We want to build a contact mask aligner for university labs and small chip firms: a free-standing machine that prints a chrome mask 1:1 into photoresist with near-UV light. Operators run small batches and align by eye through a microscope. Plan on 40 machines a year. It takes 100 mm wafers (0.525 thick, 32.5 flat) and 127 mm masks (126.6 measured, 2.3 thick), and wafers get changed with the mask left in.

It should print 2 µm lines in vacuum contact, and do soft and hard contact too. For aligning we need a gap up to 100 µm, in steps of 2 µm or finer, and the wafer must come parallel to the mask without anyone measuring. Allow at least ±4 mm and ±4° of correction, marks up to 80 mm apart left to right, and overlay within 2 µm. The viewing light mustn't expose the resist. Give at least 10 mW/cm² at the wafer, even to ±10%, and 25 wafers an hour.

It stands in a bay 1.2 m wide and 1.2 m deep with everything shut, hoses and wall connection included, and is at most 1.9 m tall without the exhaust hose. Raised floors limit it to 350 kg, and they shake when people walk past. Labs supply 230 V, air at 5 bar, nitrogen at 2 bar, vacuum at 200 mbar absolute and an exhaust duct pulling 300 Pa. Hands will be close by, so nothing powered within reach should push with more than 75 N. If current, air or vacuum fails, nothing may drop onto the mask, and the mask may not fall. The lamp must go out when its housing is opened. We have the usual instrument builder's shop: machining, grinding, sheet metal, welding, printing, coating and electronics, with foundries, moulders, and optics and motion suppliers outside.

The designer's answer:

## What two microns and a shaking floor ask for

Once aligned, mask and wafer must not move against each other, so both belong on one carriage. Hard contact at 0.05 bar over a 100 mm wafer is 0.005 N/mm² × 7,854 mm² = 39 N. The relief valve opens at 0.07 bar, which makes 55 N the load case for whatever holds the wafer level. At 25 wafers an hour each one has 144 s, most of it the operator's, so the machine's own moves can be slow and weak.

## Where to align and where to expose

Microscope and UV optics both want the space above the mask.

| Choice | Taken | Alternative, and why it loses |
|---|---|---|
| Changing stations | Stage runs back 440 mm under fixed optics | Sideways travel with the lamp still beside the beam: 880 + 440 = 1,320 mm of base in a 1,200 bay. Moving the optics: the 30 kV lead, exhaust and hot lamp move too |
| Light path | Folded twice, lamp beside the beam | Straight up: lens at 1,132 + 624 path + 156 to the heat sink's top = 1,912 mm, before any hood |
| Travel cylinder | 12 bore: 56 N at 5 bar | 16 bore: 100 N |
| Base plate | Cast aluminium, about 38 kg | Same shape in iron: about 101 kg, and 378 kg in all |
| Levelling | Wafer settles on the mask, then locks | Three hand screws need measuring |
| Y micrometer | On the stage's left side, through a bell crank | In front it sits under the open drawer and its hoses |

The stage runs on two size 15 rails. The cylinder pushes through a peg with 1.5 mm of float, so it cannot force the stage sideways. Shock absorbers stop 150 mm/s in 12 mm: 0.15² / (2 × 0.012) = 0.94 m/s². The y slide's spring gives at least 50 N on 9.7 kg, so the slide stays seated up to 5 m/s².

A drawer travels 200 mm and brings the wafer's centre 50 mm in front of the stage, while the mask stays put.

## Making the wafer parallel, then keeping it so

A stepper with a 0.5 mm screw raises the chuck: 0.5 / 400 = 1.25 µm a step. At its full 1.3 A it would push with 150 N, so its drive is set to 0.5 A: 150 × 0.5 / 1.3 = 58 N. Raising about 3 kg and levelling take some 40 N of that, besides friction. Its ram, 25 mm across, runs in a preloaded ball cage without play. On the ram a levelling plate rests with three V grooves on three sprung pins. The mask pushes the plate down and tilts it, with about 10 N, until the faces meet.

Air brakes then lock the pins. Each 16 mm piston gives 201 mm² × 0.5 = 100 N. With two rubbing faces and a friction of 0.15, three hold 90 N against the 55 N case. That needs the full 5 bar.

## Moving by microns

Two crossed slides on size 12 rails carry a crossed roller bearing. Each micrometer moves 1 mm a turn, with a coaxial fine knob at 0.05 mm a turn, so 1 µm is 7° of knob.

Rotation is coarser. A 0.5 mm screw acts at 106 mm radius, so 1 µm at the wafer's edge is 1.5° of knob, or 0.45 mm at its rim.

The microscope scans 90 x 60 mm and lifts 20 mm before the stage may travel. Yellow glass in its illuminator blocks light under 495 nm.

Hands come close to the microscope, so it too is moved weakly. Its scan motors would push with 200 N at 1.7 A, and are set to 0.5 A: 200 × 0.5 / 1.7 = 59 N. A single 12 mm piston lifts it: 113 mm² × 0.5 = 56 N, against a weight of about 36 N. Two pistons of 16 mm would push with 200 N.

## A mask that hangs face down

Vacuum holds the mask in a holder that slides into the stage upside down. Steel lips stand 0.1 mm off the mask and reach 1.5 mm over the nest's edge. With the mask shifted by its full 0.7 mm of play they still overlap it by 0.8 mm.

The mask's valve is open without current, so its vacuum stays. The microscope's valve then raises it, and a check valve keeps it up if air fails. The chuck's fine screw locks itself.

## Light in, heat out

10 mW/cm² over 78.5 cm² is 0.8 W at the wafer. A 350 W mercury short-arc lamp in an ellipsoidal mirror supplies it. A cold mirror turns the UV aside and lets heat through to a finned trap. A fly's-eye lens and two plates of twelve lenslets even out the beam.

The exhaust should draw about 6 l/s, an estimate. If that air took all 350 W it would warm by 350 / 7.2 = 49 K, to 71 °C in a 22 °C room. The 90 °C thermostat sits on the back wall, which the lamp also heats by radiation, so air flow and wall temperature have to be measured. The door switch and thermostat both lie in the lamp supply's interlock loop.

## Standing on a floor that shakes

Four air isolators rated 150 kg hang in the table's legs. They carry about 220 kg, or 55 kg each on average. As the 25 kg stage runs back, 25 × 440 / 736 = 15 kg moves from the front pair to the rear, and three height valves level the top again.

## Materials and processes at 40 a year

This volume suits machining, sheet work and castings from foam patterns, which need no permanent mould.

| Pieces | Material | Process, and what it asks |
|---|---|---|
| Table legs and rails | Mild steel S235 | Sawn tube; sides welded, cross rails bolted |
| Base plate, bridge | Aluminium A356 | Cast round foam, then machined; base pockets open below, with 12 mm corners |
| Stage floor, walls, slide plates | Aluminium 6061-T6 | Milled; plain plates screwed together |
| Decks, house covers, lamp door | Aluminium 5052-H32 | Laser cut, bent where needed |
| Ram and sleeve | Bearing steel 100Cr6 | Turned, hardened; running faces ground as a pair |
| Level pins | Stainless 440C | Turned, hardened, ground |
| Chuck plate | Stainless 304 | Turned, grooves engraved, face lapped |
| Mask holder | Aluminium 6061-T6 | Milled, gun-drilled, seat lapped, hard-anodised |
| Chuck's seal lip | Silicone | Pressed in a mould that parts at the lip's edge |
| Bell crank | Bronze CuSn12 | Milled |
| Lamp socket; baffle and liner | PTFE; mica sheet | Turned; laser cut |
| Hood | Stainless 304 | Laser cut, bent, welded |

Lamp, optics, objectives, profile rails, bearings, micrometers, motors, cylinders, valves and isolators are bought.

## Building it from the floor up

1. Weld the table's sides, bolt them together, and fit shelf units, isolators and top.
2. Set the base on the table with its rails, cylinder and cabinet walls.
3. Stack the stage from floor to chuck, then close it with the mask frame.
4. Fit column, bridge and mirror house.
5. Add the lamp house and light tube, built on the bench.
6. Add the scanning arm and microscope.
7. Close the cabinet; fit hood and exhaust hose.

## Check against the brief

Two changes called for below before release are still to be made: switches on the lamp house's screwed panels, and a bar in the lift's control against moves above the levelled zero while the brakes are locked.

| Target | Verdict |
|---|---|
| Wafer and mask sizes; wafer changed under the mask | Met: 102 mm chuck face, 127.3 mm nest for the 126.6 mm mask; the lowered wafer lies over 5 mm under the mask |
| 2 µm lines; three contact modes | To be tested |
| Gap to 100 µm, steps of 2 µm or less | 1.25 µm commanded; true gap to be tested |
| Parallel without measuring | To be tested |
| ±4 mm, ±4° | Met: ±5 mm, ±5° |
| Marks 80 mm apart | Met: 90 mm, but seen one at a time |
| Overlay 2 µm | To be tested; rotation is the coarsest control |
| Viewing light safe for resist | Filtered; stray light to be tested |
| 10 mW/cm², ±10% | Estimated 15, ±5%; to be tested |
| 25 wafers an hour | To be tested; travel takes about 3 s each way |
| Bay 1.2 x 1.2 m | Met: about 1.03 x 1.08 m |
| Height 1.9 m | Met: 1.69 m |
| 350 kg | Estimated 315; to be weighed |
| Shaking floor | To be tested |
| Lab's supplies | Connections drawn for all five; working at 230 V, 5 bar air, 2 bar nitrogen, 200 mbar vacuum and 300 Pa exhaust to be tested |
| 75 N within reach | Calculated below it, but not yet shown: the stage and the microscope's lift each give 56 N, or 68 N at 6 bar; the chuck's lift gives 58 N and the scan 59 N, or 70 and 71 N if the motors are a fifth stronger than rated. That fifth is a guess, so each push has to be measured, and its current or pressure lowered if it passes 75 N. Whether all of them still move their loads has to be tested |
| Nothing drops on a failure | Provided for; valve leakage to be tested |
| Lamp out when opened | Missed: the lamp door has a switch, the lamp house's screwed panels have none. Before release each panel that bares the lamp needs a heat-proof switch in the same interlock loop. Where each one sits, clear of the arc and the 30 kV parts, and how its leads run has to be worked out |

Weak spots still open:
- The trough stays open to hands, which is why the stage is kept weak. The buyer has yet to say whether it also needs a cover.
- If air fails the brakes let go, and levelling must be repeated. Whether that suits the labs is a question for the buyer too.
- The lift can drive the wafer about 1 mm past the mask's face. The sprung head takes that up, but with the brakes locked the mask feels the lift's push, up to 70 N, as they slip only at some 90 N. Before release the lift's control must bar any move above the levelled zero while they are locked, and the mask's stress at 70 N has to be worked out.
- At the lower focus stop, the objectives clear the mask holder by an estimated 0.5 mm while the turret turns. Every part from base to turret adds its error to that gap, so it has to be measured on each machine, and the focus stop shimmed where it falls short.

design.py (build123d, millimetres) builds the pieces and their assembly, and ends with product, the parts list, where each made piece names the folder of its shop programs. Its other words: bodies: what moves as one, the first standing still; joins: how the copies of a body hold; joints: a tree, each at 0 in the pose drawn; stops: copies that meet at the end of a range; loops: pins that close a linkage; couples: gears, screws, belts and cables; followers: pushed along until they touch; springs: their two ends; order: each copy with the way it comes from, and how far; show: about six seconds of the product at work; yearly: how many are made in a year; spec: the ratings, loads, sizes and flows of such a product; drives: what moves each axis; tools: tool points with their payload; harnesses: wires and cables with their ends, holds and runs, cut to length. Part 1 of 11:

FILE: design.py
"""Contact mask aligner for 100 mm wafers and 127 mm masks, on its isolation table."""

from collections import defaultdict
from math import acos, asin, atan2, cos, degrees, dist, hypot, pi, radians, sin, sqrt, tan

from build123d import *


# ---------------------------------------------------------------- main sizes

TABLE_HEIGHT = 752
BASE_Z, DECK_Z = 766, 865
BASE_LEFT, BASE_RIGHT, BASE_DEPTH = -264, 616, 810
CHUCK_Y, STAGE_Z = 150, 845
STAGE_TRAVEL = 440  # from the microscope to the front lens
BEAM_Y, BEAM_Z = CHUCK_Y + STAGE_TRAVEL, 1242
FASCIA_Y = 392  # gauge panel, bridge, lamp door and manipulator share this plane
CABINET_LEFT, BRIDGE_LEFT = 278, -171
BRIDGE_Z, CABINET_TOP, BRIDGE_TOP = 1083, 1163, 1178
LAMP_X, LAMP_Z = 370, 1185
ARM_Z = 1312
SCOPE_Y, SCOPE_Z = 130, 1104

# Each module has a datum; its single pieces are built about it, repeated pieces about their own middle.
TABLE = Pos(228, 400, 0)
BASE = Pos(0, 0, BASE_Z)
STAGE = Pos(0, CHUCK_Y, STAGE_Z)
HOLDER = Pos(360, 72, DECK_Z)
CABINET = Pos((CABINET_LEFT + BASE_RIGHT) / 2, FASCIA_Y, DECK_Z)
BRIDGE = Pos(0, BEAM_Y, BRIDGE_TOP)
LAMP = Pos(LAMP_X, BEAM_Y, LAMP_Z)
ARM = Pos(0, FASCIA_Y, ARM_Z)
SCOPE = Pos(0, SCOPE_Y, SCOPE_Z)

# ---------------------------------------------------------------- features

RIGHT, LEFT, BACK, FRONT, UP, DOWN = (1, 0, 0), (-1, 0, 0), (0, 1, 0), (0, -1, 0), (0, 0, 1), (0, 0, -1)
ORIGIN, SIDES = (0, 0, 0), (-1, 1)
ADD, CUT, KEEP = Mode.ADD, Mode.SUBTRACT, Mode.INTERSECT
SKETCH_PLANES = {"X": (Plane.YZ, RIGHT), "Y": (Plane.XZ, BACK), "Z": (Plane.XY, UP)}


def ends(size):
    """A size is (from, to), or a width about the middle."""
    return tuple(sorted(size)) if isinstance(size, tuple) else (-size / 2, size / 2)


def each(at):
    return at if isinstance(at, list) else [at]


def grid(xs, ys, zs):
    return [(x, y, z) for x in each(xs) for y in each(ys) for z in each(zs)]


def both(value):
    return [-value, value]


def polar(r, angle):
    return r * cos(radians(angle)), r * sin(radians(angle))


def circle_of(count, d, z, start=0):
    return [(*polar(d / 2, start + 360 * k / count), z) for k in range(count)]


def against(way):
    return tuple(-v for v in way)


def aim(at, way, across=None):
    """The place whose z points along way, and whose x along across."""
    return Location(Plane(at, x_dir=across or (RIGHT if way[0] == 0 else BACK if way[1] == 0 else UP), z_dir=way))


def point(frame, *at):
    """A module's point in the product's frame."""
    return [round(v, 3) for v in (frame * Pos(*at)).position]


def pad(sketch, axis, span, mode=ADD, at=ORIGIN):
    """Extrudes a sketch along an axis. Sketches lie in (y, z) for X, (x, z) for Y and (x, y) for Z."""
    (plane, way), (start, end) = SKETCH_PLANES[axis], ends(span)
    solid = extrude(Pos(Vector(way) * start) * (plane * sketch), end - start, dir=way, mode=Mode.PRIVATE)
    with Locations(*each(at)):
        add(solid, mode=mode)


def prism(axis, outline, span, mode=ADD, at=ORIGIN):
    """An extruded polygon; a corner with a third number is rounded to that radius."""
    with BuildSketch(mode=Mode.PRIVATE) as section:
        Polygon(*[corner[:2] for corner in outline], align=None)
        for corner in outline:
            if len(corner) > 2 and corner[2]:
                fillet(section.vertices().sort_by_distance((*corner[:2], 0))[0], corner[2])
    pad(section.sketch, axis, span, mode, at)


def block(x, y, z, mode=ADD, r=0, axis="Z", at=ORIGIN):
    """A box or pocket; r rounds the edges along the axis, and half the width makes it a slot."""
    span, (u0, u1), (v0, v1) = {"X": (x, ends(y), ends(z)), "Y": (y, ends(x), ends(z)), "Z": (z, ends(x), ends(y))}[axis]
    width, height = u1 - u0, v1 - v0
    with BuildSketch(mode=Mode.PRIVATE) as section:
        with Locations(((u0 + u1) / 2, (v0 + v1) / 2)):
            if 2 * r > min(width, height) - 0.001:
                SlotOverall(max(width, height), min(width, height), rotation=90 * (height > width))
            elif r:
                RectangleRounded(width, height, r)
            else:
                Rectangle(width, height)
    pad(section.sketch, axis, span, mode, at)


def boss(at, way, d, length, mode=ADD):
    with Locations(*[aim(place, way) for place in each(at)]):
        Cylinder(d / 2, length, align=(Align.CENTER, Align.CENTER, Align.MIN), mode=mode)


def bore(at, way, d, depth):
    boss(at, way, d, depth, CUT)


def turned(profile, at=ORIGIN, way=UP, mode=ADD):
    """Revolves a closed profile of (radius, height)."""
    solid = Solid.revolve(Face(Wire.make_polygon([(r, 0, z) for r, z in profile])), 360, Axis.Z)
    with Locations(*[aim(place, way) for place in each(at)]):
        add(solid, mode=mode)


def stepped(start, *steps, hole=0, at=ORIGIN, way=UP, mode=ADD):
    """A stepped shaft or bore from the height start; each step is (diameter, height at which it ends)."""
    heights = [start, *[z for _, z in steps]]
    outside = [(d / 2, z) for (d, end), begin in zip(steps, heights) for z in (begin, end)]
    turned([(hole / 2, start), *outside, (hole / 2, heights[-1])], at, way, mode)


def hexagon(flats, span, mode=ADD):
    prism("Z", [polar(flats / sqrt(3), 60 * k) for k in range(6)], span, mode)


def flutes(d, span, count):
    """The straight grip grooves of a knob about z."""
    depth = min(0.6, d / count)
    notch = [(d / 2 - depth, 0), (d / 2 + 0.1, -depth), (d / 2 + 0.1, depth)]
    prism("Z", notch, span, CUT, [Rot(0, 0, 360 * (k + 0.5) / count) for k in range(count)])


def folded(axis, line, t, r, span, at=ORIGIN):
    """Bent sheet of thickness t and inside radius r, lying on the left of the line."""
    headings = [atan2(b[1] - a[1], b[0] - a[0]) for a, b in zip(line, line[1:])]
    near, far = [], []
    for (u, v), before, after in zip(line, [headings[0], *headings], [*headings, headings[-1]]):
        bend = (after - before + pi) % (2 * pi) - pi
        middle, reach = before + bend / 2, t / cos(bend / 2)
        radii = (0, 0) if abs(bend) < 0.001 else (r + t, r) if bend > 0 else (r, r + t)
        near.append((u, v, radii[0]))
        far.append((u - reach * sin(middle), v + reach * cos(middle), radii[1]))
    prism(axis, near + far[::-1], span, at=at)


def box_tube(x, y, z, wall, axis):
    inside = [size if name == axis else (ends(size)[0] + wall, ends(size)[1] - wall) for name, size in zip("XYZ", (x, y, z))]
    block(x, y, z, r=2 * wall, axis=axis)
    block(*inside, CUT, r=wall, axis=axis)


BACKLASH = 0.06


def pinion(module, teeth, span, toothed=True):
    """Involute spur teeth about z, with a tooth on +x; or their blank."""
    if not toothed:
        return boss((0, 0, -span / 2), UP, module * (teeth + 2), span)
    pitch_r, pressure = module * teeth / 2, radians(20)
    base_r, tip_r, root_r = pitch_r * cos(pressure), pitch_r + module, pitch_r - 1.25 * module

    def half_tooth(r):
        roll = acos(min(1, base_r / r))
        return degrees((pi * module / 2 - BACKLASH) / (2 * pitch_r) + tan(pressure) - pressure - tan(roll) + roll)

    with BuildSketch(mode=Mode.PRIVATE) as section:
        with BuildLine():
            for angle in [360 * k / teeth for k in range(teeth)]:
                flanks = [[polar(r, angle + side * half_tooth(r)) for r in (root_r, base_r, pitch_r, tip_r)] for side in SIDES]
                for flank in flanks:
                    Line(*flank[:2])
                    ThreePointArc(*flank[1:])
                ThreePointArc(flanks[0][-1], polar(tip_r, angle), flanks[1][-1])
                ThreePointArc(flanks[1][0], polar(root_r, angle + 180 / teeth), polar(root_r, angle + 360 / teeth - half_tooth(root_r)))
        make_face()
    pad(section.sketch, "Z", span)


def rack_gaps(module, pitch_y, z, gaps, width):
    """Cuts upright rack teeth that point to +y; gap 0 lies at the height z."""
    flank = [(pitch_y + h, pi * module / 4 + h * tan(radians(20))) for h in (-1.25 * module, 1.1 * module)]
    prism("X", [*flank, *[(y, -w) for y, w in flank[::-1]]], width, CUT, [(0, 0, z + k * pi * module) for k in gaps])


def placed(piece, frame, places):
    return [frame * (place if isinstance(place, Location) else Pos(*place)) * piece for place in places]


# ---------------------------------------------------------------- screws

CAP, SUNK, SLOTTED, BUTTON, HEX, GRUB = "ISO4762", "ISO10642", "DIN963", "ISO7380", "ISO4017", "ISO4026"
LOCKING, EARTHING = "set screw with polyamide locking patch", "button screw with paint-cutting teeth under its head"
SCREW_NAMES = {CAP: "Cap screw", SUNK: "Countersunk screw", SLOTTED: "Slotted screw", BUTTON: "Button screw", HEX: "Hexagon bolt", GRUB: "Set screw", LOCKING: "Locking set screw", EARTHING: "Earthing screw"}
PITCH = {2: 0.4, 2.5: 0.45, 3: 0.5, 4: 0.7, 5: 0.8, 6: 1, 8: 1.25, 10: 1.5, 12: 1.75, 16: 2}
CLEARANCE = {2: 2.4, 2.5: 2.9, 3: 3.4, 4: 4.5, 5: 5.5, 6: 6.6, 8: 9, 10: 11}
CAP_HEAD = {2: 3.8, 2.5: 4.5, 3: 5.5, 4: 7, 5: 8.5, 6: 10, 8: 13}
CAP_KEY = {2: 1.5, 2.5: 2, 3: 2.5, 4: 3, 5: 4, 6: 5, 8: 6}
BUTTON_HEAD = {3: 5.7, 4: 7.6, 5: 9.5, 6: 10.5, 10: 17.5}
SUNK_HEAD = {SUNK: 1.12, SLOTTED: 0.95}  # radius, in diameters of the thread
SMALL_KEY = {3: 2, 4: 2.5, 5: 3, 6: 4, 8: 5, 10: 6}
SCREW_COPIES = defaultdict(list)  # (standard, size, length): [(copy, place, body), ...]


def make_screw(standard, d, length):
    with BuildPart() as screw:
        shank = [(0, -length), (0.4 * d, -length), (d / 2, 0.1 * d - length)]
        if standard == CAP:
            r = CAP_HEAD[d] / 2
            turned([*shank, (d / 2, 0), (r, 0), (r, 0.9 * d), (r - 0.1 * d, d), (0, d)])
            hexagon(CAP_KEY[d], (0.45 * d, d), CUT)
        elif standard in SUNK_HEAD:
            r = SUNK_HEAD[standard] * d
            turned([*shank, (d / 2, d / 2 - r), (r, 0), (0, 0)])
            if standard == SLOTTED:
                block(2 * r, 0.3 * d, (-0.25 * d, 0), CUT)
            else:
                hexagon(SMALL_KEY[d], (-0.44 * d, 0), CUT)
        elif standard in (BUTTON, EARTHING):
            r = BUTTON_HEAD[d] / 2
            turned([*shank, (d / 2, 0), (r, 0), (r, 0.08 * d), (0.91 * r, 0.22 * d), (0.7 * r, 0.42 * d), (0.45 * r, 0.55 * d), (0, 0.55 * d)])
            hexagon(SMALL_KEY[d], (0.22 * d, d), CUT)
        elif standard == HEX:
            turned([*shank, (d / 2, 0), (0, 0)])
            hexagon(CAP_HEAD[d], (0, 0.66 * d))
        else:
            turned([*shank, (d / 2, 0), (0, 0)])
            hexagon(d / 2, (-0.45 * d, 0), CUT)
    return screw.part


def screw_name(standard, d, length):
    return f"{SCREW_NAMES[standard]} M{d}x{length}"


def screws(*kind):
    piece = make_screw(*kind)
    return [place * piece for _, place, _ in SCREW_COPIES[kind]]


def tapped(at, way, d, depth):
    """A blind thread of that depth, and the tap drill's run-on below it."""
    core, floor = (d - PITCH[d]) / 2, depth + 1.5 * PITCH[d]
    turned([(0, 0), (d / 2, 0), (d / 2, depth), (core, depth), (core, floor), (0, floor + 0.6 * core)], at, way, CUT)


def thread(d, start, end, pitch=None, male=False):
    return {"male": male, "d": d, "pitch": pitch or PITCH[d], "from": list(start), "to": list(end)}


def threads(d, places, way, depth, pitch=None, male=False):
    return [thread(d, at, Vector(at) + Vector(way) * depth, pitch, male) for at in each(places)]


def ports(places):
    """The M5 threads of a bought unit's air ports."""
    return [thread(5, point(at), point(at, 0, 0, -6)) for at in places]


class Screws:
    """A pattern of like screws, which also cuts its own holes.

    places lie on the outer face and the shanks point along way; grip is the depth of the tapped piece below
    that face, sink that of the heads. frames: the datum of the places, or one for each copy of a repeated piece.
    """

    def __init__(self, frames, standard, d, length, places, way, grip, sink=0, body="frame"):
        self.frames, self.standard, self.d, self.length = each(frames), standard, d, length
        self.places, self.way, self.grip, self.sink = each(places), way, grip, sink
        self.heads = [frame * aim(at, against(way)) for frame in self.frames for at in self.places]
        self.copies = []
        for head in self.heads:
            like = SCREW_COPIES[standard, d, length]
            self.copies.append(f"{screw_name(standard, d, length)}-{len(like) + 1}")
            like.append((self.copies[-1], head * Pos(0, 0, -sink), body))

    def seen_from(self, frame):
        if frame is None:
            return Locations(*[aim(at, against(self.way)) for at in self.places])
        return Locations(*[frame.inverse() * head for head in self.heads])

    def clear(self, frame=None):
        """Clearance holes with their countersinks or counterbores; frame is the piece's datum, if it has another."""
        r = CLEARANCE[self.d] / 2
        if self.standard in SUNK_HEAD:
            wide = SUNK_HEAD[self.standard] * self.d
            mouth = [(wide, 0), (r, wide - r)]
        elif self.sink:
            wide = CAP_HEAD[self.d] / 2 + 0.5
            mouth = [(wide, 0), (wide, self.sink), (r, self.sink)]
        else:
            mouth = [(r, 0)]
        with self.seen_from(frame):
            turned([(0, 0), *mouth, (r, self.grip), (0, self.grip)], way=DOWN, mode=CUT)

    def tap(self, frame=None):
        with self.seen_from(frame):
            tapped((0, 0, -self.grip), DOWN, self.d, self.depth())

    def depth(self):
        return self.length + self.sink - self.grip + 1.5 * PITCH[self.d]

    def threads(self):
        return threads(self.d, [tuple(Vector(at) + Vector(self.way) * self.grip) for at in self.places], self.way, self.depth())


def clear(*patterns, frame=None):
    for pattern in patterns:
        pattern.clear(frame)


def tap(*patterns, frame=None):
    for pattern in patterns:
        pattern.tap(frame)


# ---------------------------------------------------------------- standard units

# Profile rails. rail: width, height, waist, hole pitch, screw, counterbore and its depth;
# carriage: width, length, steel length, underside, top, hole pitch along and across, thread depth.
RAIL_SIZES = {15: (15, 15, 11, 60, 4, 7.5, 5.3), 12: (12, 8, 10, 25, 3, 6, 4.5)}
CARRIAGE_SIZES = {15: (34, 61.4, 39.4, 4.3, 28, 26, 26, 5), 12: (27, 34.7, 21.7, 3, 13, 15, 20, 3.5)}
ALONG_Y = Rot(0, 0, 90)
MOTOR_HOLES = grid(both(15.5), both(15.5), 0)  # NEMA 17


def rail_section(size, play=0):
    width, h, waist = RAIL_SIZES[size][:3]
    w, n = width / 2 + play, waist / 2 + play
    half = [(w, 0), (w, 0.45 * h), (n, 0.58 * h), (n, 0.68 * h), (w, 0.8 * h), (w, h + play)]
    return [*half, *[(-y, z) for y, z in half[::-1]]]


def rail_holes(size, length):
    height, pitch = RAIL_SIZES[size][1], RAIL_SIZES[size][3]
    count = (length - 12) // pitch + 1
    return [((k - (count - 1) / 2) * pitch, 0, height) for k in range(count)]


def carriage_holes(size, above=0):
    top, along, across = CARRIAGE_SIZES[size][4:7]
    return grid(both(along / 2), both(across / 2), top + above)


def make_guide_rail(size, length):
    screw, head, sink = RAIL_SIZES[size][4:]
    with BuildPart() as rail:
        prism("X", rail_section(size), length)
        stepped(0, (head, sink), (screw + 0.5, size), at=rail_holes(size, length), way=DOWN, mode=CUT)
    return rail.part


def make_carriage(size):
    width, length, steel, under, top, _, _, depth = CARRIAGE_SIZES[size]
    with BuildPart() as carriage:
        block(steel, width, (under, top))
        block(length, width - 1, (under, top - 0.5))
        prism("X", rail_section(size, 0.05), length, CUT)
        bore(carriage_holes(size), DOWN, RAIL_SIZES[size][4], depth)
    return carriage.part


def rail_screws(frame, places, size, length, screw_length, body):
    height, d, sink = RAIL_SIZES[size][1], RAIL_SIZES[size][4], RAIL_SIZES[size][6]
    return Screws([frame * place for place in places], CAP, d, screw_length, rail_holes(size, length), DOWN, height, sink, body)


def carriage_screws(frame, places, size, plate, screw_length, body):
    d = RAIL_SIZES[size][4]
    return Screws([frame * place for place in places], CAP, d, screw_length, carriage_holes(size, plate), DOWN, plate, plate + d - screw_length, body)


def make_pin(d, length, start=0):
    with BuildPart() as pin:
        boss((0, 0, start), UP, d, length)
        chamfer(pin.edges().filter_by(GeomType.CIRCLE), min(d, length) / 12)
    return pin.part


def make_ring(d, hole, height):
    """Coil springs, washers and spacers."""
    with BuildPart() as ring:
        stepped(0, (d, height), hole=hole)
    return ring.part


def magnet_seats(places):
    with Locations(*places):
        bore(ORIGIN, UP, MAGNET[0] + 0.1, MAGNET[1] + MAGNET_SINK)


def make_nut(d, flats, height):
    with BuildPart() as nut:
        hexagon(flats, (0, height))
        bore(ORIGIN, UP, d, height)
    return nut.part


def make_lens(d, edge, crown):
    """Plano-convex, the flat on z = 0."""
    with BuildPart() as lens:
        with BuildSketch(Plane.XZ):
            with BuildLine():
                Polyline((0, edge + crown), (0, 0), (d / 2, 0), (d / 2, edge))
                TangentArc((0, edge + crown), (d / 2, edge), tangent=(1, 0))
            make_face()
        revolve(axis=Axis.Z)
    return lens.part


ELBOW_RISE, ELBOW_REACH, PORT_THREAD = 5, 16, 5.5


def make_hose_elbow():
    """M5 swivel elbow with a union nut for 4 mm hose, which leaves along x."""
    with BuildPart() as elbow:
        stepped(-4, (5, 0), (8, 9))
        hexagon(6.5, (9, 11))
        stepped(0, (5, 8), (7.5, ELBOW_REACH), at=(0, 0, ELBOW_RISE), way=RIGHT)
        bore((0, 0, -4), UP, 2.5, 11)
        bore((0, 0, ELBOW_RISE), RIGHT, 2, ELBOW_REACH)
    return elbow.part


def make_grommet(hole, way, wall):
    with BuildPart() as grommet:
        stepped(-wall - 1.5, (hole + 1.2, -wall), (hole, 0), (hole + 3, 1.5), hole=way)
    return grommet.part


def make_o_ring(d, cord):
    with BuildPart() as ring:
        Torus((d + cord) / 2, cord / 2)
    return ring.part


LUG_SEAT, FUSE_LENGTH, SENSOR_LENGTH, SENSOR_SIDE, SENSOR_HEIGHT, BOARD = 3, 34, 28, 10, 12, 1.6
SENSOR_HOLES, SENSOR_SINK, SENSOR_FACE = grid([-2, 8], 0, SENSOR_HEIGHT), 5, -10
SENSOR_GAP, HOME_LEAD = 1, 3  # a slide passes 1 over the face, and reaches its middle 3 before the stop


def make_earth_stud():
    with BuildPart() as stud:
        stepped(-4, (4, 12))
        hexagon(8, (0, LUG_SEAT))
        hexagon(7, (LUG_SEAT + 2, LUG_SEAT + 5.2))
    return stud.part


def make_fuse_holder():
    with BuildPart() as holder:
        stepped(-FUSE_LENGTH, (10.5, -10), (12, 0), (15, 3), (11, 8))
        block(11, 1.2, (6.5, 8), CUT)
    return holder.part


def sensor_screws(frame, body="frame"):
    return Screws(frame, CAP, 3, 12, SENSOR_HOLES, DOWN, SENSOR_HEIGHT, SENSOR_SINK, body)


def make_sensor():
    """A flat sensor: it looks up through the round face in its top; the lead leaves at +x."""
    with BuildPart() as sensor:
        block(SENSOR_LENGTH, SENSOR_SIDE, (0, SENSOR_HEIGHT), r=1, axis="X")
        bore((SENSOR_FACE, 0, SENSOR_HEIGHT), DOWN, 7, 0.1)
        stepped(0, (6, SENSOR_SINK), (CLEARANCE[3], SENSOR_HEIGHT), at=SENSOR_HOLES, way=DOWN, mode=CUT)
    return sensor.part


def make_board(x, y, fixing=None):
    with BuildPart() as board:
        block(x, y, (0, BOARD), r=2)
        if fixing:
            bore(fixing.places, fixing.way, 3.2, BOARD)
    return board.part


ROTARY_D = 55  # bore
ROTARY_OD = 120  # outer diameter
ROTARY_B = 15  # width
ROTARY_PITCH = 85  # rollers' circle
ROTARY_ROLLER = 6.0  # roller diameter, about
ROTARY_N = 8  # holes in each ring
ROTARY_PCI = 65  # inner ring's holes' circle
ROTARY_TH = 5  # inner ring's thread, right through
ROTARY_PCO = 105  # outer ring's holes' circle
ROTARY_HOLE = 5.5  # outer ring's screw hole
ROTARY_HEAD = 9.5  # counterbore diameter
ROTARY_SINK = 5.4  # counterbore depth


def make_rotary_outer_ring():
    p, h, c = ROTARY_PITCH / 2, ROTARY_ROLLER * 0.707, ROTARY_B / 2
    with BuildPart() as ring:
        with BuildSketch(Plane.XZ):
            with BuildLine():  # the V is the rollers' track
                Polyline((p + 0.25, 0), (ROTARY_OD / 2, 0), (ROTARY_OD / 2, ROTARY_B), (p + 0.25, ROTARY_B), (p + 0.25, c + h), (p + 0.25 + h, c), (p + 0.25, c - h), close=True)
            make_face()
        revolve(axis=Axis.Z)
        chamfer(ring.edges().filter_by(GeomType.CIRCLE).group_by(SortBy.RADIUS)[-1], ROTARY_B * 0.05)
        with Locations((0, 0, ROTARY_B)):
            with PolarLocations(ROTARY_PCO / 2, ROTARY_N):
                CounterBoreHole(ROTARY_HOLE / 2, ROTARY_HEAD / 2, ROTARY_SINK)
    return ring.part


def make_rotary_inner_ring():
    p, h, c = ROTARY_PITCH / 2, ROTARY_ROLLER * 0.707, ROTARY_B / 2
    with BuildPart() as ring:
        with BuildSketch(Plane.XZ):
            with BuildLine():
                Polyline((ROTARY_D / 2, 0), (p - 0.25, 0), (p - 0.25, c - h), (p, c - h), (p + h, c), (p, c + h), (p - 0.25, c + h), (p - 0.25, ROTARY_B), (ROTARY_D / 2, ROTARY_B), close=True)
            make_face()
        revolve(axis=Axis.Z)
        chamfer(ring.edges().filter_by(GeomType.CIRCLE).group_by(SortBy.RADIUS)[0], ROTARY_B * 0.05)
        with PolarLocations(ROTARY_PCI / 2, ROTARY_N):
            Cylinder(ROTARY_TH / 2, 2 * ROTARY_B, mode=Mode.SUBTRACT)  # tapped through
    return ring.part


STEPPER_S = 42.3  # side of the square flange
STEPPER_L = 40  # body length behind the flange's face
STEPPER_P = 31  # pitch of the four screw holes
STEPPER_HOLE = 3  # tapped screw hole's thread
STEPPER_DEEP = 4.5  # depth of the screw hole
STEPPER_PILOT = 22  # centring boss's diameter
STEPPER_PH = 2  # centring boss's height
STEPPER_D = 8  # screw's outer diameter
STEPPER_SL = 150  # screw's length from the flange's face
STEPPER_FRONT = 8  # front end cap's thickness
STEPPER_REAR = 9  # rear end cap's thickness
STEPPER_CH = 4.5  # chamfer of the four corners
STEPPER_NUT = 22  # nut flange's diameter
STEPPER_NT = 3.5  # nut flange's thickness
STEPPER_NB = 10.2  # nut barrel's diameter
STEPPER_NL = 15  # nut's whole length
STEPPER_NP = 16  # circle of the nut's four screw holes
STEPPER_NH = 3.5  # nut's screw hole


def make_stepper_caps():
    with BuildPart() as caps:
        with Locations((0, 0, -STEPPER_FRONT / 2)):
            Box(STEPPER_S, STEPPER_S, STEPPER_FRONT)
        with Locations((0, 0, STEPPER_REAR / 2 - STEPPER_L)):
            Box(STEPPER_S, STEPPER_S, STEPPER_REAR)
        chamfer(caps.edges().filter_by(Axis.Z), STEPPER_CH)
        with Locations((0, 0, STEPPER_PH / 2)):
            Cylinder(STEPPER_PILOT / 2, STEPPER_PH)
        with Locations((0, 0, STEPPER_PH)):
            Hole(STEPPER_D / 2 + 0.1, STEPPER_PH + STEPPER_FRONT - 1)
        with Locations(*[(x, y, 0) for x in (-STEPPER_P / 2, STEPPER_P / 2) for y in (-STEPPER_P / 2, STEPPER_P / 2)]):
            Hole(STEPPER_HOLE / 2, STEPPER_DEEP)
        with Locations(*[(x, y, -STEPPER_L + 0.6) for x in (-STEPPER_P / 2, STEPPER_P / 2) for y in (-STEPPER_P / 2, STEPPER_P / 2)]):
            Cylinder((STEPPER_S - STEPPER_P) / 4, 1.2, mode=Mode.SUBTRACT)  # the case screws' heads lie in these
        with Locations((0, -STEPPER_S / 2, STEPPER_REAR * 0.6 - STEPPER_L)):
            Box(16, 12, 5, mode=Mode.SUBTRACT)  # socket for the leads' plug
        with Locations(*[Location((2 * k - 5, -STEPPER_S / 2 + 3.5, STEPPER_REAR * 0.6 - STEPPER_L), (90, 0, 0)) for k in range(6)]):
            Cylinder(0.3, 5.5)  # its six pins
    return caps.part


def make_stepper_stator():
    with BuildPart() as stator:
        with Locations((0, 0, (STEPPER_REAR - STEPPER_L - STEPPER_FRONT) / 2)):
            Box(STEPPER_S, STEPPER_S, STEPPER_L - STEPPER_FRONT - STEPPER_REAR)
        chamfer(stator.edges().filter_by(Axis.Z), STEPPER_CH)
    return stator.part


def make_stepper_screw():
    low = 1.2 - STEPPER_FRONT
    with BuildPart() as screw:
        with Locations((0, 0, (STEPPER_SL + low) / 2)):
            Cylinder(STEPPER_D / 2, STEPPER_SL - low)
        chamfer(screw.edges().group_by(Axis.Z)[-1], 0.8)
    return screw.part


def make_stepper_nut():
    mid = (STEPPER_SL + STEPPER_PH) / 2
    with BuildPart() as nut:
        with Locations((0, 0, mid)):
            Cylinder(STEPPER_NB / 2, STEPPER_NL)
        with Locations((0, 0, mid + STEPPER_NL / 2 - 1.5 - STEPPER_NT / 2)):
            Cylinder(STEPPER_NUT / 2, STEPPER_NT)
            with PolarLocations(STEPPER_NP / 2, 4):
                Cylinder(STEPPER_NH / 2, STEPPER_NT, mode=Mode.SUBTRACT)
        with Locations((0, 0, mid)):
            Cylinder(STEPPER_D / 2 + 0.05, STEPPER_NL, mode=Mode.SUBTRACT)
    return nut.part


# ---------------------------------------------------------------- isolation table

LEG, LEG_WALL, LEG_X, LEG_Y, LEG_SPAN = 100, 5, 424, 368, (40, 712)
TOP_WIDTH, TOP_DEPTH, TOP_Z, TOP_PLATE, BAND = 954, 814, 722, 8, 6
SIDE_RAIL, RAIL_WALL, SIDE_RAIL_ZS = 50, 3, (321, 623)
CROSS_RAIL, CROSS_Y, CROSS_ZS = 30, 185, (331, 623)
SHELF_Z = 356
LIFTING_EYES = grid(both(300), both(300), TOP_Z)
LEG_INSIDE = LEG_X - LEG / 2
SIDE_RAIL_X = LEG_INSIDE + SIDE_RAIL / 2
BOLT_X, RAIL_SLEEVE = LEG_INSIDE - 22, CROSS_RAIL - 2 * RAIL_WALL  # the sleeves keep the bolts from crushing the tubes
LEGS = [Pos(x, y, 0) * Rot(0, 0, 180 * (y > 0)) for x in both(LEG_X) for y in both(LEG_Y)]
SIDE_RAILS = [Rot(0, 0, turn) * Pos(-SIDE_RAIL_X, 0, z) for turn in (0, 180) for z in SIDE_RAIL_ZS]
CROSS_JOINTS = [Pos(x, y, z) * Rot(0, 180 * (x < 0), 0) for x in both(BOLT_X) for y in both(CROSS_Y) for z in CROSS_ZS]
FILTER = Pos(-LEG_INSIDE, -258, 572)
FILTER_AXIS = Pos(42, 0, 0) * Rot(0, 0, 40)
FILTER_PORTS = [aim((-20, 0, -18), LEFT, FRONT), aim((20, 0, -18), RIGHT, DOWN)]  # outlet and inlet
FILTER_GAUGE = aim((0, -38, -18), FRONT)
AIR_BAR, STRAP_ZS = Pos(-LEG_INSIDE, -LEG_Y, -6), [427, 592]
AIR_PORTS = [aim((22, 0, 571), RIGHT, BACK), aim((22, 0, 443), RIGHT, BACK), aim((11, 0, 608), UP, RIGHT)]
AIR_GALLERY = (tuple(AIR_PORTS[2].position), DOWN, 4.2, 172)
AIR_ELBOWS = [AIR_BAR * port for port in AIR_PORTS] + [FILTER * FILTER_AXIS * port for port in FILTER_PORTS[:2]]

ISOLATOR_WAY = aim((0, LEG / 2, 560), BACK)
# Each front isolator has its height valve, and the rear ones share the third
HEIGHT_VALVES, VALVE_BODY = [TABLE * LEGS[k] * aim((0, LEG / 2, 676), BACK, LEFT) for k in (0, 2, 3)], 22
HEIGHT_PORTS = grid(both(7), both(8), VALVE_BODY)  # two outlets and two joined inlets
HEIGHT_VALVE_SCREWS = Screws(HEIGHT_VALVES, CAP, 4, 30, grid(both(18), 0, VALVE_BODY), DOWN, VALVE_BODY)
GUARD_SCREWS = Screws([TABLE * leg for leg in LEGS], BUTTON, 10, 12, grid(both(30), -55, 700), BACK, 5)
# A diagonal on the back of the rear cross rails braces the table from left to right
BRACE, BRACED_JOINTS = (30, 8), (2, 7)
BRACE_EYES = [(-BOLT_X, CROSS_ZS[0]), (BOLT_X, CROSS_ZS[1])]
CROSS_BOLTS = Screws([TABLE * joint for joint in CROSS_JOINTS], HEX, 8, 55, (0, -20, 0), BACK, 35)
CROSS_NUTS = [joint * aim((0, CROSS_RAIL / 2 + BRACE[1] * (k in BRACED_JOINTS), 0), BACK) for k, joint in enumerate(CROSS_JOINTS)]
BRACE_SEAT = aim((0, CROSS_Y + CROSS_RAIL / 2, sum(CROSS_ZS) / 2), BACK, (2 * BOLT_X, 0, CROSS_ZS[1] - CROSS_ZS[0]))
SHELF_SCREWS = Screws(TABLE, SUNK, 5, 20, grid(both(320), both(CROSS_Y), SHELF_Z), DOWN, 10)
FILTER_SCREWS = Screws(TABLE * FILTER, BUTTON, 5, 8, grid(2, both(12), 42), LEFT, 2)


def make_table_leg():
    with BuildPart() as leg:
        box_tube(LEG, LEG, LEG_SPAN, LEG_WALL, "Z")
        tap(GUARD_SCREWS)
        bore(tuple(ISOLATOR_WAY.position), FRONT, 12, LEG_WALL)
        tap(HEIGHT_VALVE_SCREWS, frame=TABLE * LEGS[0])
    return leg.part


def make_foot_plate():
    with BuildPart() as plate:
        block(LEG, LEG, (LEG_SPAN[0] - 10, LEG_SPAN[0]), r=2 * LEG_WALL)
        bore((0, 0, LEG_SPAN[0]), DOWN, 16, 10)
    return plate.part


def make_levelling_foot():
    with BuildPart() as foot:
        turned([(0, 0), (40, 0), (40, 6), (14, 15), (8, 15), (8, 75), (0, 75)])
        hexagon(22, (15, 23))
    return foot.part


def make_side_rail():
    with BuildPart() as rail:
        box_tube(SIDE_RAIL, 2 * LEG_Y - LEG, SIDE_RAIL, RAIL_WALL, "Y")
        tap(FILTER_SCREWS, frame=TABLE * SIDE_RAILS[1])  # all four are drilled alike
    return rail.part


def make_rail_tab():
    with BuildPart() as tab:
        block((-14, LEG_INSIDE - BOLT_X), (-20, -CROSS_RAIL / 2), 28)
        clear(CROSS_BOLTS)
    return tab.part


def make_upper_cross_rail():
    with BuildPart() as rail:
        box_tube(2 * LEG_INSIDE - 2, CROSS_RAIL, SIDE_RAIL, RAIL_WALL, "X")
        bore(grid(both(BOLT_X), -CROSS_RAIL / 2, 0), BACK, CLEARANCE[8], CROSS_RAIL)
    return rail.part


def make_lower_cross_rail():
    with BuildPart() as rail:
        box_tube(2 * LEG_INSIDE - 2, CROSS_RAIL, CROSS_RAIL, RAIL_WALL, "X")
        bore(grid(both(BOLT_X), -CROSS_RAIL / 2, 0), BACK, CLEARANCE[8], CROSS_RAIL)
        tap(SHELF_SCREWS, frame=TABLE * Pos(0, CROSS_Y, CROSS_ZS[0]))
    return rail.part


def make_table_brace():
    span = dist(*BRACE_EYES)
    with BuildPart() as brace:
        block(span + BRACE[0], BRACE[0], (0, BRACE[1]))
        bore(grid(both(span / 2), 0, 0), UP, 8.5, BRACE[1])
    return brace.part


def make_shelf():
    with BuildPart() as shelf:
        block(2 * SIDE_RAIL_X, (-CROSS_Y - 20, CROSS_Y + CROSS_RAIL / 2 - 1), (SHELF_Z - 10, SHELF_Z), r=3)
        clear(SHELF_SCREWS)
    return shelf.part


def make_air_isolator():  # hangs in the leg by its flange
    with BuildPart() as isolator:
        stepped(575, (72, LEG_SPAN[1] - 4), (LEG - 2 * LEG_WALL - 0.4, LEG_SPAN[1]), (64, TOP_Z))
        block(LEG - 2, LEG - 2, (LEG_SPAN[1], LEG_SPAN[1] + 4), r=10)
        boss((0, 0, 575), DOWN, 11, 21)
        stepped(0, (9, 16), hole=2.5, at=(0, 0, ISOLATOR_WAY.position.Z), way=BACK)
    return isolator.part


def make_height_valve():
    with BuildPart() as valve:
        block(46, 40, (0, VALVE_BODY), r=3)
        block((-22, -12), (20, 31), (4, 18))
        block((-22, -12), (22, 31), (8, 14), CUT)
        boss((-17, 27, 4), UP, 3, 14)
        boss((0, 20, 11), BACK, 5, 4)
        block((-21, 44), (24, 30), (8.1, 13.9))
        stepped(14, (10, 18), (4, TOP_Z - HEIGHT_VALVES[0].position.Z), at=(39, 0, 11), way=BACK)  # the lever's screw feels the table top
        bore(HEIGHT_PORTS, DOWN, 4, 8)
        clear(HEIGHT_VALVE_SCREWS)
    return valve.part


def make_top_plate():
    with BuildPart() as plate:
        block(TOP_WIDTH, TOP_DEPTH, (TOP_Z, TOP_Z + TOP_PLATE))
        bore(LIFTING_EYES, UP, 12, TOP_PLATE)  # M12
    return plate.part


def make_table_top():
    with BuildPart() as top:
        block(TOP_WIDTH, TOP_DEPTH, (TOP_Z + TOP_PLATE, TABLE_HEIGHT))
    return top.part


def make_edge_band(length):
    with BuildPart() as band:
        prism("X", [(0, TOP_Z), (0, TABLE_HEIGHT), (-BAND, TABLE_HEIGHT, 3), (-BAND, TOP_Z, 3)], length)
    return band.part


def make_band_cover():
    with BuildPart() as cover:
        block(12, (-1, 0), (TOP_Z + 1, TABLE_HEIGHT), r=1, axis="Y")
    return cover.part


# The top floats 6 over the isolators' flanges and the base 8 over the guards: with no air the top lands first.
GUARD_WIDTH, GUARD_TOP = 112, TABLE_HEIGHT + 6


def make_guard_plate():
    with BuildPart() as plate:
        block(GUARD_WIDTH, (-55, -LEG / 2), (686, 739), r=4, axis="Y")
        clear(GUARD_SCREWS)
    return plate.part


def make_corner_guard():
    with BuildPart() as guard:
        folded("X", [(-6, GUARD_TOP), (-58, GUARD_TOP), (-58, 710)], 3, 4, GUARD_WIDTH)
    return guard.part


def make_filter_bracket():
    with BuildPart() as bracket:
        folded("Y", [(0, 54), (0, 0), (66, 0)], 2, 2, 46)
        bore(tuple(FILTER_AXIS.position), UP, 30.5, 2)
        clear(FILTER_SCREWS)
    return bracket.part


def make_filter_regulator():
    with BuildPart() as unit:
        stepped(0, (30, 12), (28, 42))
        flutes(28, (16, 42), 12)
        block(40, 40, (-36, 0), r=6)
        turned([(0, -36), (17, -36), (17, -72), (12, -80), (4, -80), (4, -90), (0, -90)])
        boss((0, -20, -18), FRONT, 12, 6)
        with Locations(FILTER_GAUGE):
            turned([(0, -12), (16, -12), (16, 3), (14, 4), (14, 0), (1, 0), (1, 3), (0, 3)])
        add(FILTER_GAUGE * Rot(0, 0, 205) * make_pointer(11))
        with Locations(*FILTER_PORTS):
            bore(ORIGIN, DOWN, 5, 6)
    return unit.part


def make_dial(d):
    with BuildPart() as dial:
        stepped(0, (d, 1), hole=2.2)
        block((0.36 * d, 0.46 * d), 0.6, (0.7, 1), CUT, at=[Rot(0, 0, -45 + 27 * k) for k in range(11)])
    return dial.part


def make_pointer(length):
    with BuildPart() as pointer:
        prism("Z", [(-0.5 * length, -1.2), (length, -0.2), (length, 0.2), (-0.5 * length, 1.2)], (1.6, 2))
        boss((0, 0, 1), UP, 4, 2)
        bore(ORIGIN, UP, 2, 3)
    return pointer.part


def make_air_manifold():
    with BuildPart() as manifold:
        block((0, 22), 38, (412, 608))
        with Locations(*AIR_PORTS):
            stepped(0, (5, PORT_THREAD), (4.2, 12), way=DOWN, mode=CUT)
        bore(*AIR_GALLERY)
    return manifold.part


def make_leg_strap():
    def loop(gap):
        near, far, side = gap, -LEG - gap, LEG / 2 + gap
        return [(far, -side, 10 + gap), (near, -side, 10 + gap), (22 + gap, -19 - gap), (22 + gap, 19 + gap), (near, side, 10 + gap), (far, side, 10 + gap)]

    with BuildPart() as strap:
        prism("Z", loop(0.8), (0, 10))
        prism("Z", loop(0), (0, 10), CUT)
    return strap.part


# ---------------------------------------------------------------- units on the shelf

BOX_LENGTH, BOX_DEPTH, BOX_HALF, BOX_SHEET, BOX_END_X, CASE_FOOT = 346, 170, 75, 1.5, 148, 4
BOX = Pos(19, 285, SHELF_Z + CASE_FOOT + BOX_HALF)
BOX_SHELLS = [Rot(180, 0, 0), Rot(0, 0, 0)]
BOX_PLUGS, CONNECTOR_LENGTH = [(BOX_END_X + 4, -18, -44), (BOX_END_X + 4, 4, 28)], 50
MAINS_SHELL, CONTROL_SHELL, LAMP_SHELL = 30, 25, 35  # three families of connector: no plug enters another's socket
SUPPLY_WIDTH, SUPPLY_HEIGHT, SUPPLY_DEPTH, BEZEL = 212, 120, 275, 14
BALLAST_TOP = 30
SUPPLY = Pos(396, 158, SHELF_Z + CASE_FOOT + SUPPLY_HEIGHT / 2)
SUPPLY_KEYS = [(-53, 3, -7), (-53, 3, -23), *grid([-25, -2, 21], 3, -24), (45, 3, -5), (74, 3, -7)]
SUPPLY_DISPLAY, SUPPLY_SWITCH, SUPPLY_PLUGS = (-2, 3, -4), (74, 3, 27), grid(55, SUPPLY_DEPTH, both(22))

BOX_FUSE, BOX_EARTH, BOX_TERMINALS = (BOX_END_X + 4, -60, -5), (BOX_END_X - 4, 50, -10), [aim((70, y, BOX_SHEET - BOX_HALF + 62), UP, BACK) for y in both(25)]
SUPPLY_FUSE, SUPPLY_EARTH, BALLAST_TERMINALS = (22, SUPPLY_DEPTH, 32), (82, SUPPLY_DEPTH - 4, 0), [aim((x, 182, 0), BACK) for x in (-10, -55)]
# A second stud on each back sends the earth on to the outlet and to the front, which carries the mains switch.
BOX_BONDS, SUPPLY_BONDS = [(BOX_END_X - 4, 68, -10), (4 - BOX_END_X, -10, 40)], [(22, SUPPLY_DEPTH - 4, -30), (40, BEZEL, 36)]
BOX_SWITCH, MAINS_ROCKER, ROCKER_PANEL = aim((-BOX_END_X - 4, -45, 35), LEFT), (19, 13), 4
DISPLAY_Y, DISPLAY_BOARD = 14, ((-72, 88), (-40, 12))
DISPLAY = SUPPLY * aim((0, DISPLAY_Y + BOARD, 0), FRONT)
DISPLAY_SCREWS = Screws(DISPLAY, CAP, 3, 6, grid([-66, 33, 82], [-34, 6], 0), UP, BOARD)
BOX_SCREWS = Screws([BOX * shell for shell in BOX_SHELLS] + [BOX * shell * Rot(0, 0, 180) for shell in BOX_SHELLS], EARTHING, 4, 8, grid(both(BOX_END_X), -BOX_DEPTH / 2, 16), BACK, BOX_SHEET)
SUPPLY_FLOOR_SCREWS = Screws(SUPPLY, EARTHING, 4, 8, grid(both(60), [BEZEL + 6, SUPPLY_DEPTH - BEZEL - 6], -SUPPLY_HEIGHT / 2), UP, 2)
SUPPLY_CORNER_SCREWS = Screws(SUPPLY, CAP, 3, 6, grid(both(96), 3, both(42)), BACK, 0)  # they take a rack frame
SUPPLY_COVER_SCREWS = [Screws(SUPPLY, EARTHING, 4, 8, grid(side * SUPPLY_WIDTH / 2, [BEZEL + 6, SUPPLY_DEPTH - BEZEL - 6], -40), (-side, 0, 0), 2) for side in SIDES]
BALLAST_SCREWS = Screws(SUPPLY, EARTHING, 4, 8, grid(both(60), [75, 155], -SUPPLY_HEIGHT / 2), UP, 2)
CONTROL_SUPPLY_SCREWS = Screws(BOX, EARTHING, 4, 8, grid(both(75), both(25), -BOX_HALF), UP, BOX_SHEET)


def make_box_cover():
    vent_length, vent_pitch, row_pitch = 44, 52, 9
    with BuildPart() as shell:
        folded("X", [(BOX_DEPTH / 2, 0.6), (BOX_DEPTH / 2, BOX_HALF), (-BOX_DEPTH / 2, BOX_HALF), (-BOX_DEPTH / 2, 0.6)], BOX_SHEET, 3, BOX_LENGTH)
        block(vent_length, BOX_DEPTH, 4, CUT, at=grid([vent_pitch * k for k in range(-2, 3)], 0, [29 + row_pitch * k for k in range(4)]))
        clear(BOX_SCREWS, frame=BOX)
    return shell.part


def make_box_floor():
    with BuildPart() as shell:
        add(make_box_cover())
        clear(CONTROL_SUPPLY_SCREWS, frame=BOX * BOX_SHELLS[0])
    return shell.part


def make_box_front():
    with BuildPart() as end:
        block((-BOX_END_X - 4, -BOX_END_X + 4), BOX_DEPTH - 2 * BOX_SHEET, 2 * (BOX_HALF - BOX_SHEET), r=4, axis="X")
        block(*MAINS_ROCKER, (-ROCKER_PANEL, 0), CUT, r=1.5, at=BOX_SWITCH)
        block(28, 22, (-8, -ROCKER_PANEL), CUT, r=4, at=BOX_SWITCH)
        tapped(BOX_BONDS[1], LEFT, 4, 5)
        tap(BOX_SCREWS, frame=BOX)
    return end.part


def make_box_back():
    with BuildPart() as end:
        block((BOX_END_X - 4, BOX_END_X + 4), BOX_DEPTH - 2 * BOX_SHEET, 2 * (BOX_HALF - BOX_SHEET), r=4, axis="X")
        bore(BOX_PLUGS, LEFT, 20, 8)  # M20 x 1.5
        bore(BOX_FUSE, LEFT, 12, 8)  # M12 x 1
        bore([BOX_EARTH, BOX_BONDS[0]], RIGHT, 4, 8)  # M4
        tap(BOX_SCREWS, frame=BOX)
    return end.part


def make_box_connector(shell):
    with BuildPart() as plug:
        stepped(-8, (20, 0), (shell, 4), (shell - 4, 14), (shell, 34), (shell - 8, 44), (14, CONNECTOR_LENGTH))
        flutes(shell, (14, 34), 20)
    return plug.part


def make_control_supply():
    with BuildPart() as unit:
        block(215, 115, (BOX_SHEET - BOX_HALF, BOX_SHEET - BOX_HALF + 50))
        block(40, 12, (-12, 0), at=BOX_TERMINALS)
        tap(CONTROL_SUPPLY_SCREWS)
    return unit.part


def make_case_foot():
    with BuildPart() as foot:
        turned([(0, -CASE_FOOT), (6.7, -CASE_FOOT), (8, 0), (0, 0)])
    return foot.part


def make_supply_bezel():
    with BuildPart() as bezel:
        block(SUPPLY_WIDTH + 2, (0, BEZEL), SUPPLY_HEIGHT + 2, r=8, axis="Y")
        block(SUPPLY_WIDTH - 4, (BEZEL, BEZEL + 12), SUPPLY_HEIGHT - 4, r=5, axis="Y")
        block(SUPPLY_WIDTH - 10, (0, 3), SUPPLY_HEIGHT - 10, CUT, r=4, axis="Y")
        block(SUPPLY_WIDTH - 28, (7, BEZEL + 12), SUPPLY_HEIGHT - 28, CUT, r=8, axis="Y")
        block(50.4, (0, 4), 16.4, CUT, r=2, axis="Y", at=SUPPLY_DISPLAY)
        block(10.4, (0, 4), 10.4, CUT, r=2, axis="Y", at=SUPPLY_KEYS)
        boss([(x, 7, z) for x, z, _ in DISPLAY_SCREWS.places], BACK, 7, DISPLAY_Y - 7)
        tap(DISPLAY_SCREWS, frame=SUPPLY)
        boss(SUPPLY_BONDS[1], FRONT, 10, BEZEL - 7)
        tapped(SUPPLY_BONDS[1], FRONT, 4, 5.5)
        block(MAINS_ROCKER[0], (0, ROCKER_PANEL), MAINS_ROCKER[1], CUT, r=1.5, axis="Y", at=SUPPLY_SWITCH)
        tap(SUPPLY_CORNER_SCREWS, SUPPLY_FLOOR_SCREWS, *SUPPLY_COVER_SCREWS)
    return bezel.part


def make_supply_back():
    rim = SUPPLY_DEPTH - BEZEL
    with BuildPart() as back:
        block(SUPPLY_WIDTH + 2, (rim, SUPPLY_DEPTH), SUPPLY_HEIGHT + 2, r=8, axis="Y")
        block(SUPPLY_WIDTH - 4, (rim - 12, rim), SUPPLY_HEIGHT - 4, r=5, axis="Y")
        block(SUPPLY_WIDTH - 28, (rim - 12, SUPPLY_DEPTH - 4), SUPPLY_HEIGHT - 28, CUT, r=8, axis="Y")
        block(5, (-4, 0), 70, CUT, r=2.5, axis="Y", at=grid([-75 + 11 * k for k in range(8)], SUPPLY_DEPTH, 0))
        bore(SUPPLY_PLUGS, FRONT, 20, 4)  # M20 x 1.5
        bore(SUPPLY_FUSE, FRONT, 12, 4)  # M12 x 1
        bore([SUPPLY_EARTH, SUPPLY_BONDS[0]], BACK, 4, 4)  # M4
        tap(SUPPLY_FLOOR_SCREWS, *SUPPLY_COVER_SCREWS)
    return back.part

def make_supply_floor():
    with BuildPart() as floor:
        block(SUPPLY_WIDTH - 5, (BEZEL, SUPPLY_DEPTH - BEZEL), (-SUPPLY_HEIGHT / 2, 2 - SUPPLY_HEIGHT / 2))
        clear(SUPPLY_FLOOR_SCREWS, BALLAST_SCREWS)
    return floor.part


def make_supply_cover():
    x, z = SUPPLY_WIDTH / 2, SUPPLY_HEIGHT / 2
    with BuildPart() as cover:
        folded("Y", [(x, 2 - z), (x, z), (-x, z), (-x, 2 - z)], 2, 4, (BEZEL, SUPPLY_DEPTH - BEZEL))
        clear(*SUPPLY_COVER_SCREWS)
    return cover.part


def make_lamp_ballast():
    with BuildPart() as unit:
        block(160, (60, 170), (2 - SUPPLY_HEIGHT / 2, BALLAST_TOP))
        block(36, 12, (-12, 0), at=BALLAST_TERMINALS)
        tap(BALLAST_SCREWS)
    return unit.part


def make_tile(width, height, thickness, r=1):
    with BuildPart() as tile:
        block(width, height, (0, thickness), r=r)
    return tile.part


def make_supply_display():
    with BuildPart() as display:
        block(50, 16, (SUPPLY_DISPLAY[1] - DISPLAY_Y, 1), r=2)
        block(9, 14, (1, 1.5), at=grid([-18, -6, 6, 18], 0, 0))
    return display.part


def make_supply_key():
    foot = SUPPLY_KEYS[0][1] - DISPLAY_Y
    with BuildPart() as key:
        block(10, 10, (-5, 1.2), r=2)
        boss((0, 0, -5), DOWN, 3.5, 3)
        block(6, 6, (foot, foot + 4))
    return key.part


def make_rocker(width, height, panel):
    """A snap-in rocker switch for a cut-out of that size."""
    with BuildPart() as switch:
        block(width + 2, height + 2, (0, 2), r=1)
        prism("X", [(1 - height / 2, 2), (height / 2 - 1, 2), (height / 2 - 1, 3), (0, 3.5), (1 - height / 2, 6)], width - 2)
        block(width - 0.1, height - 0.1, (-panel - 9, 0), r=1.5)
        prism("X", [(-height / 2 - 0.4, -panel), (height / 2 + 0.4, -panel), (height / 2 - 0.1, -panel - 3), (0.1 - height / 2, -panel - 3)], width - 4)
    return switch.part


# ---------------------------------------------------------------- base

PLATE_TOP, RAIL_TOP, DECK, MAT, BASE_SKIN, BASE_RAIL = 33, 93, 3, 3, 4, 20
LEFT_RAIL, LEFT_TROUGH, RIGHT_TROUGH = BASE_LEFT + BASE_RAIL / 2, -160, 143
MIDDLE_RAIL, RIGHT_RAIL = CABINET_LEFT + BASE_RAIL / 2, BASE_RIGHT - BASE_RAIL / 2
TROUGH = (-145, 126)
COLUMN_SPAN = (715, 745)
BASE_FEET = grid([LEFT_TROUGH, BASE_RIGHT - 16], [62, BASE_DEPTH - 62], 0)
LIFTING_YS, LIFTING_Z = [46, 712], 55
LIFTING_POINTS = [aim((x, y, LIFTING_Z), way) for x, way in ((BASE_LEFT, LEFT), (BASE_RIGHT, RIGHT)) for y in LIFTING_YS]
TRAVEL_RAIL, TRAVEL_RAIL_X = 760, 88
TRAVEL_RAILS = [Pos(x, 400, PLATE_TOP) * ALONG_Y for x in both(TRAVEL_RAIL_X)]
TRAVEL_CARRIAGES = [Pos(x, y, PLATE_TOP) * ALONG_Y for x in both(TRAVEL_RAIL_X) for y in (55, 300)]
SLED_Y, SLED, CYLINDER_CAP = 170, 120, 20
OVERTRAVEL = 5  # of the cylinder past each of the stage's stops
CYLINDER_SPAN = (SLED_Y - SLED / 2 - OVERTRAVEL, SLED_Y + SLED / 2 + STAGE_TRAVEL + OVERTRAVEL)
STOP_X, STOP_Z, STOP_REACH, STOP_BLOCK, DOG = -45, 16, 14, (40, 16, 26), (20, 30, 20)
# Each end of the travel has a shock absorber, whose nose is the stop: 150 mm/s end in 12 mm, at 0.9 m/s2
ABSORBER, ABSORBER_LENGTH, ABSORBER_STROKE, ABSORBER_ROD, ABSORBER_GLAND, ABSORBER_PISTON = 14, 60, 12, 5, 10, (9, 4)
TRAVEL_STOPS = [Pos(STOP_X, CHUCK_Y + at, PLATE_TOP) * Rot(0, 0, turn) * Pos(0, -(DOG[1] + STOP_BLOCK[1]) / 2 - STOP_REACH, 0) for at, turn in ((0, 0), (STAGE_TRAVEL, 180))]
ABSORBERS = [place * aim((0, STOP_BLOCK[1] / 2 + STOP_REACH, STOP_Z), FRONT) for place in TRAVEL_STOPS]
ABSORBER_RODS = [ABSORBERS[0], ABSORBERS[1] * Pos(0, 0, -ABSORBER_STROKE)]
# The left rail is pushed against three dowels, and the right one is lined up by the stage
RAIL_DOWEL = (3, 8)
RAIL_DOWELS = grid(-TRAVEL_RAIL_X - (RAIL_SIZES[15][0] + RAIL_DOWEL[0]) / 2, [70, 400, 730], PLATE_TOP - 5)
CYLINDER_PORTS = [aim((0, CYLINDER_SPAN[0] - CYLINDER_CAP, PLATE_TOP + 11), FRONT), aim((0, CYLINDER_SPAN[1] + CYLINDER_CAP, PLATE_TOP + 11), BACK)]
RAIL_WAYS = {  # for the stage's trailing lines and the cylinder's hoses
    RIGHT_TROUGH: [((132, 192 + STAGE_TRAVEL), (62, 81)), ((772, 796), (39, 55))],
    MIDDLE_RAIL: [((455, 505), (40, 70)), ((740, 775), (39, 59))],
}
KEY_ZS, KEY_ROWS = RAIL_TOP + DECK, [333, 290, 245]
BLACK_KEYS = [*grid([351, 373, 395], 308, KEY_ZS), (373, 332, KEY_ZS), (315, KEY_ROWS[2], KEY_ZS)]
RED_KEYS = grid(454, KEY_ROWS, KEY_ZS)
YELLOW_KEYS = [(495, KEY_ROWS[0], KEY_ZS), *grid([515, 555, 575], KEY_ROWS[:2], KEY_ZS)]
KEYS = BLACK_KEYS + RED_KEYS + YELLOW_KEYS
KEY_DEPTH, KEY_BOARD = 12, ((303, 588), (232, 362))
KEYPAD = BASE * Pos(0, 0, KEY_ZS - KEY_DEPTH - BOARD)
REED_SWITCHES = [BASE * aim((11, y, PLATE_TOP + 6), RIGHT, BACK) for y in (SLED_Y, SLED_Y + STAGE_TRAVEL)]

BASE_RAIL_SCREWS = Screws(BASE, CAP, 6, 25, grid([LEFT_RAIL, LEFT_TROUGH, RIGHT_TROUGH], [100, 400, 670], RAIL_TOP) + grid([MIDDLE_RAIL, RIGHT_RAIL], [100, 310], RAIL_TOP), DOWN, 60, 46)
CABINET_WALL_SCREWS = Screws(BASE, CAP, 8, 100, grid([MIDDLE_RAIL, RIGHT_RAIL], [430, 610, 790], 0), UP, RAIL_TOP, 9)
RAIL_END_XS = [LEFT_RAIL - 5, LEFT_RAIL + 5, LEFT_TROUGH - 5, LEFT_TROUGH + 5, RIGHT_TROUGH - 5, RIGHT_RAIL - 5, RIGHT_RAIL + 5]
BASE_FRONT_SCREWS = Screws(BASE, BUTTON, 4, 12, grid(RAIL_END_XS, 0, 83), BACK, BASE_SKIN)
BASE_BACK_SCREWS = Screws(BASE, BUTTON, 4, 12, grid([LEFT_RAIL, RIGHT_TROUGH, RIGHT_RAIL], BASE_DEPTH, 63), FRONT, BASE_SKIN)
LEFT_DECK_SCREWS = Screws(BASE, SUNK, 3, 10, grid([LEFT_RAIL, LEFT_TROUGH], [70, 760], KEY_ZS), DOWN, DECK)
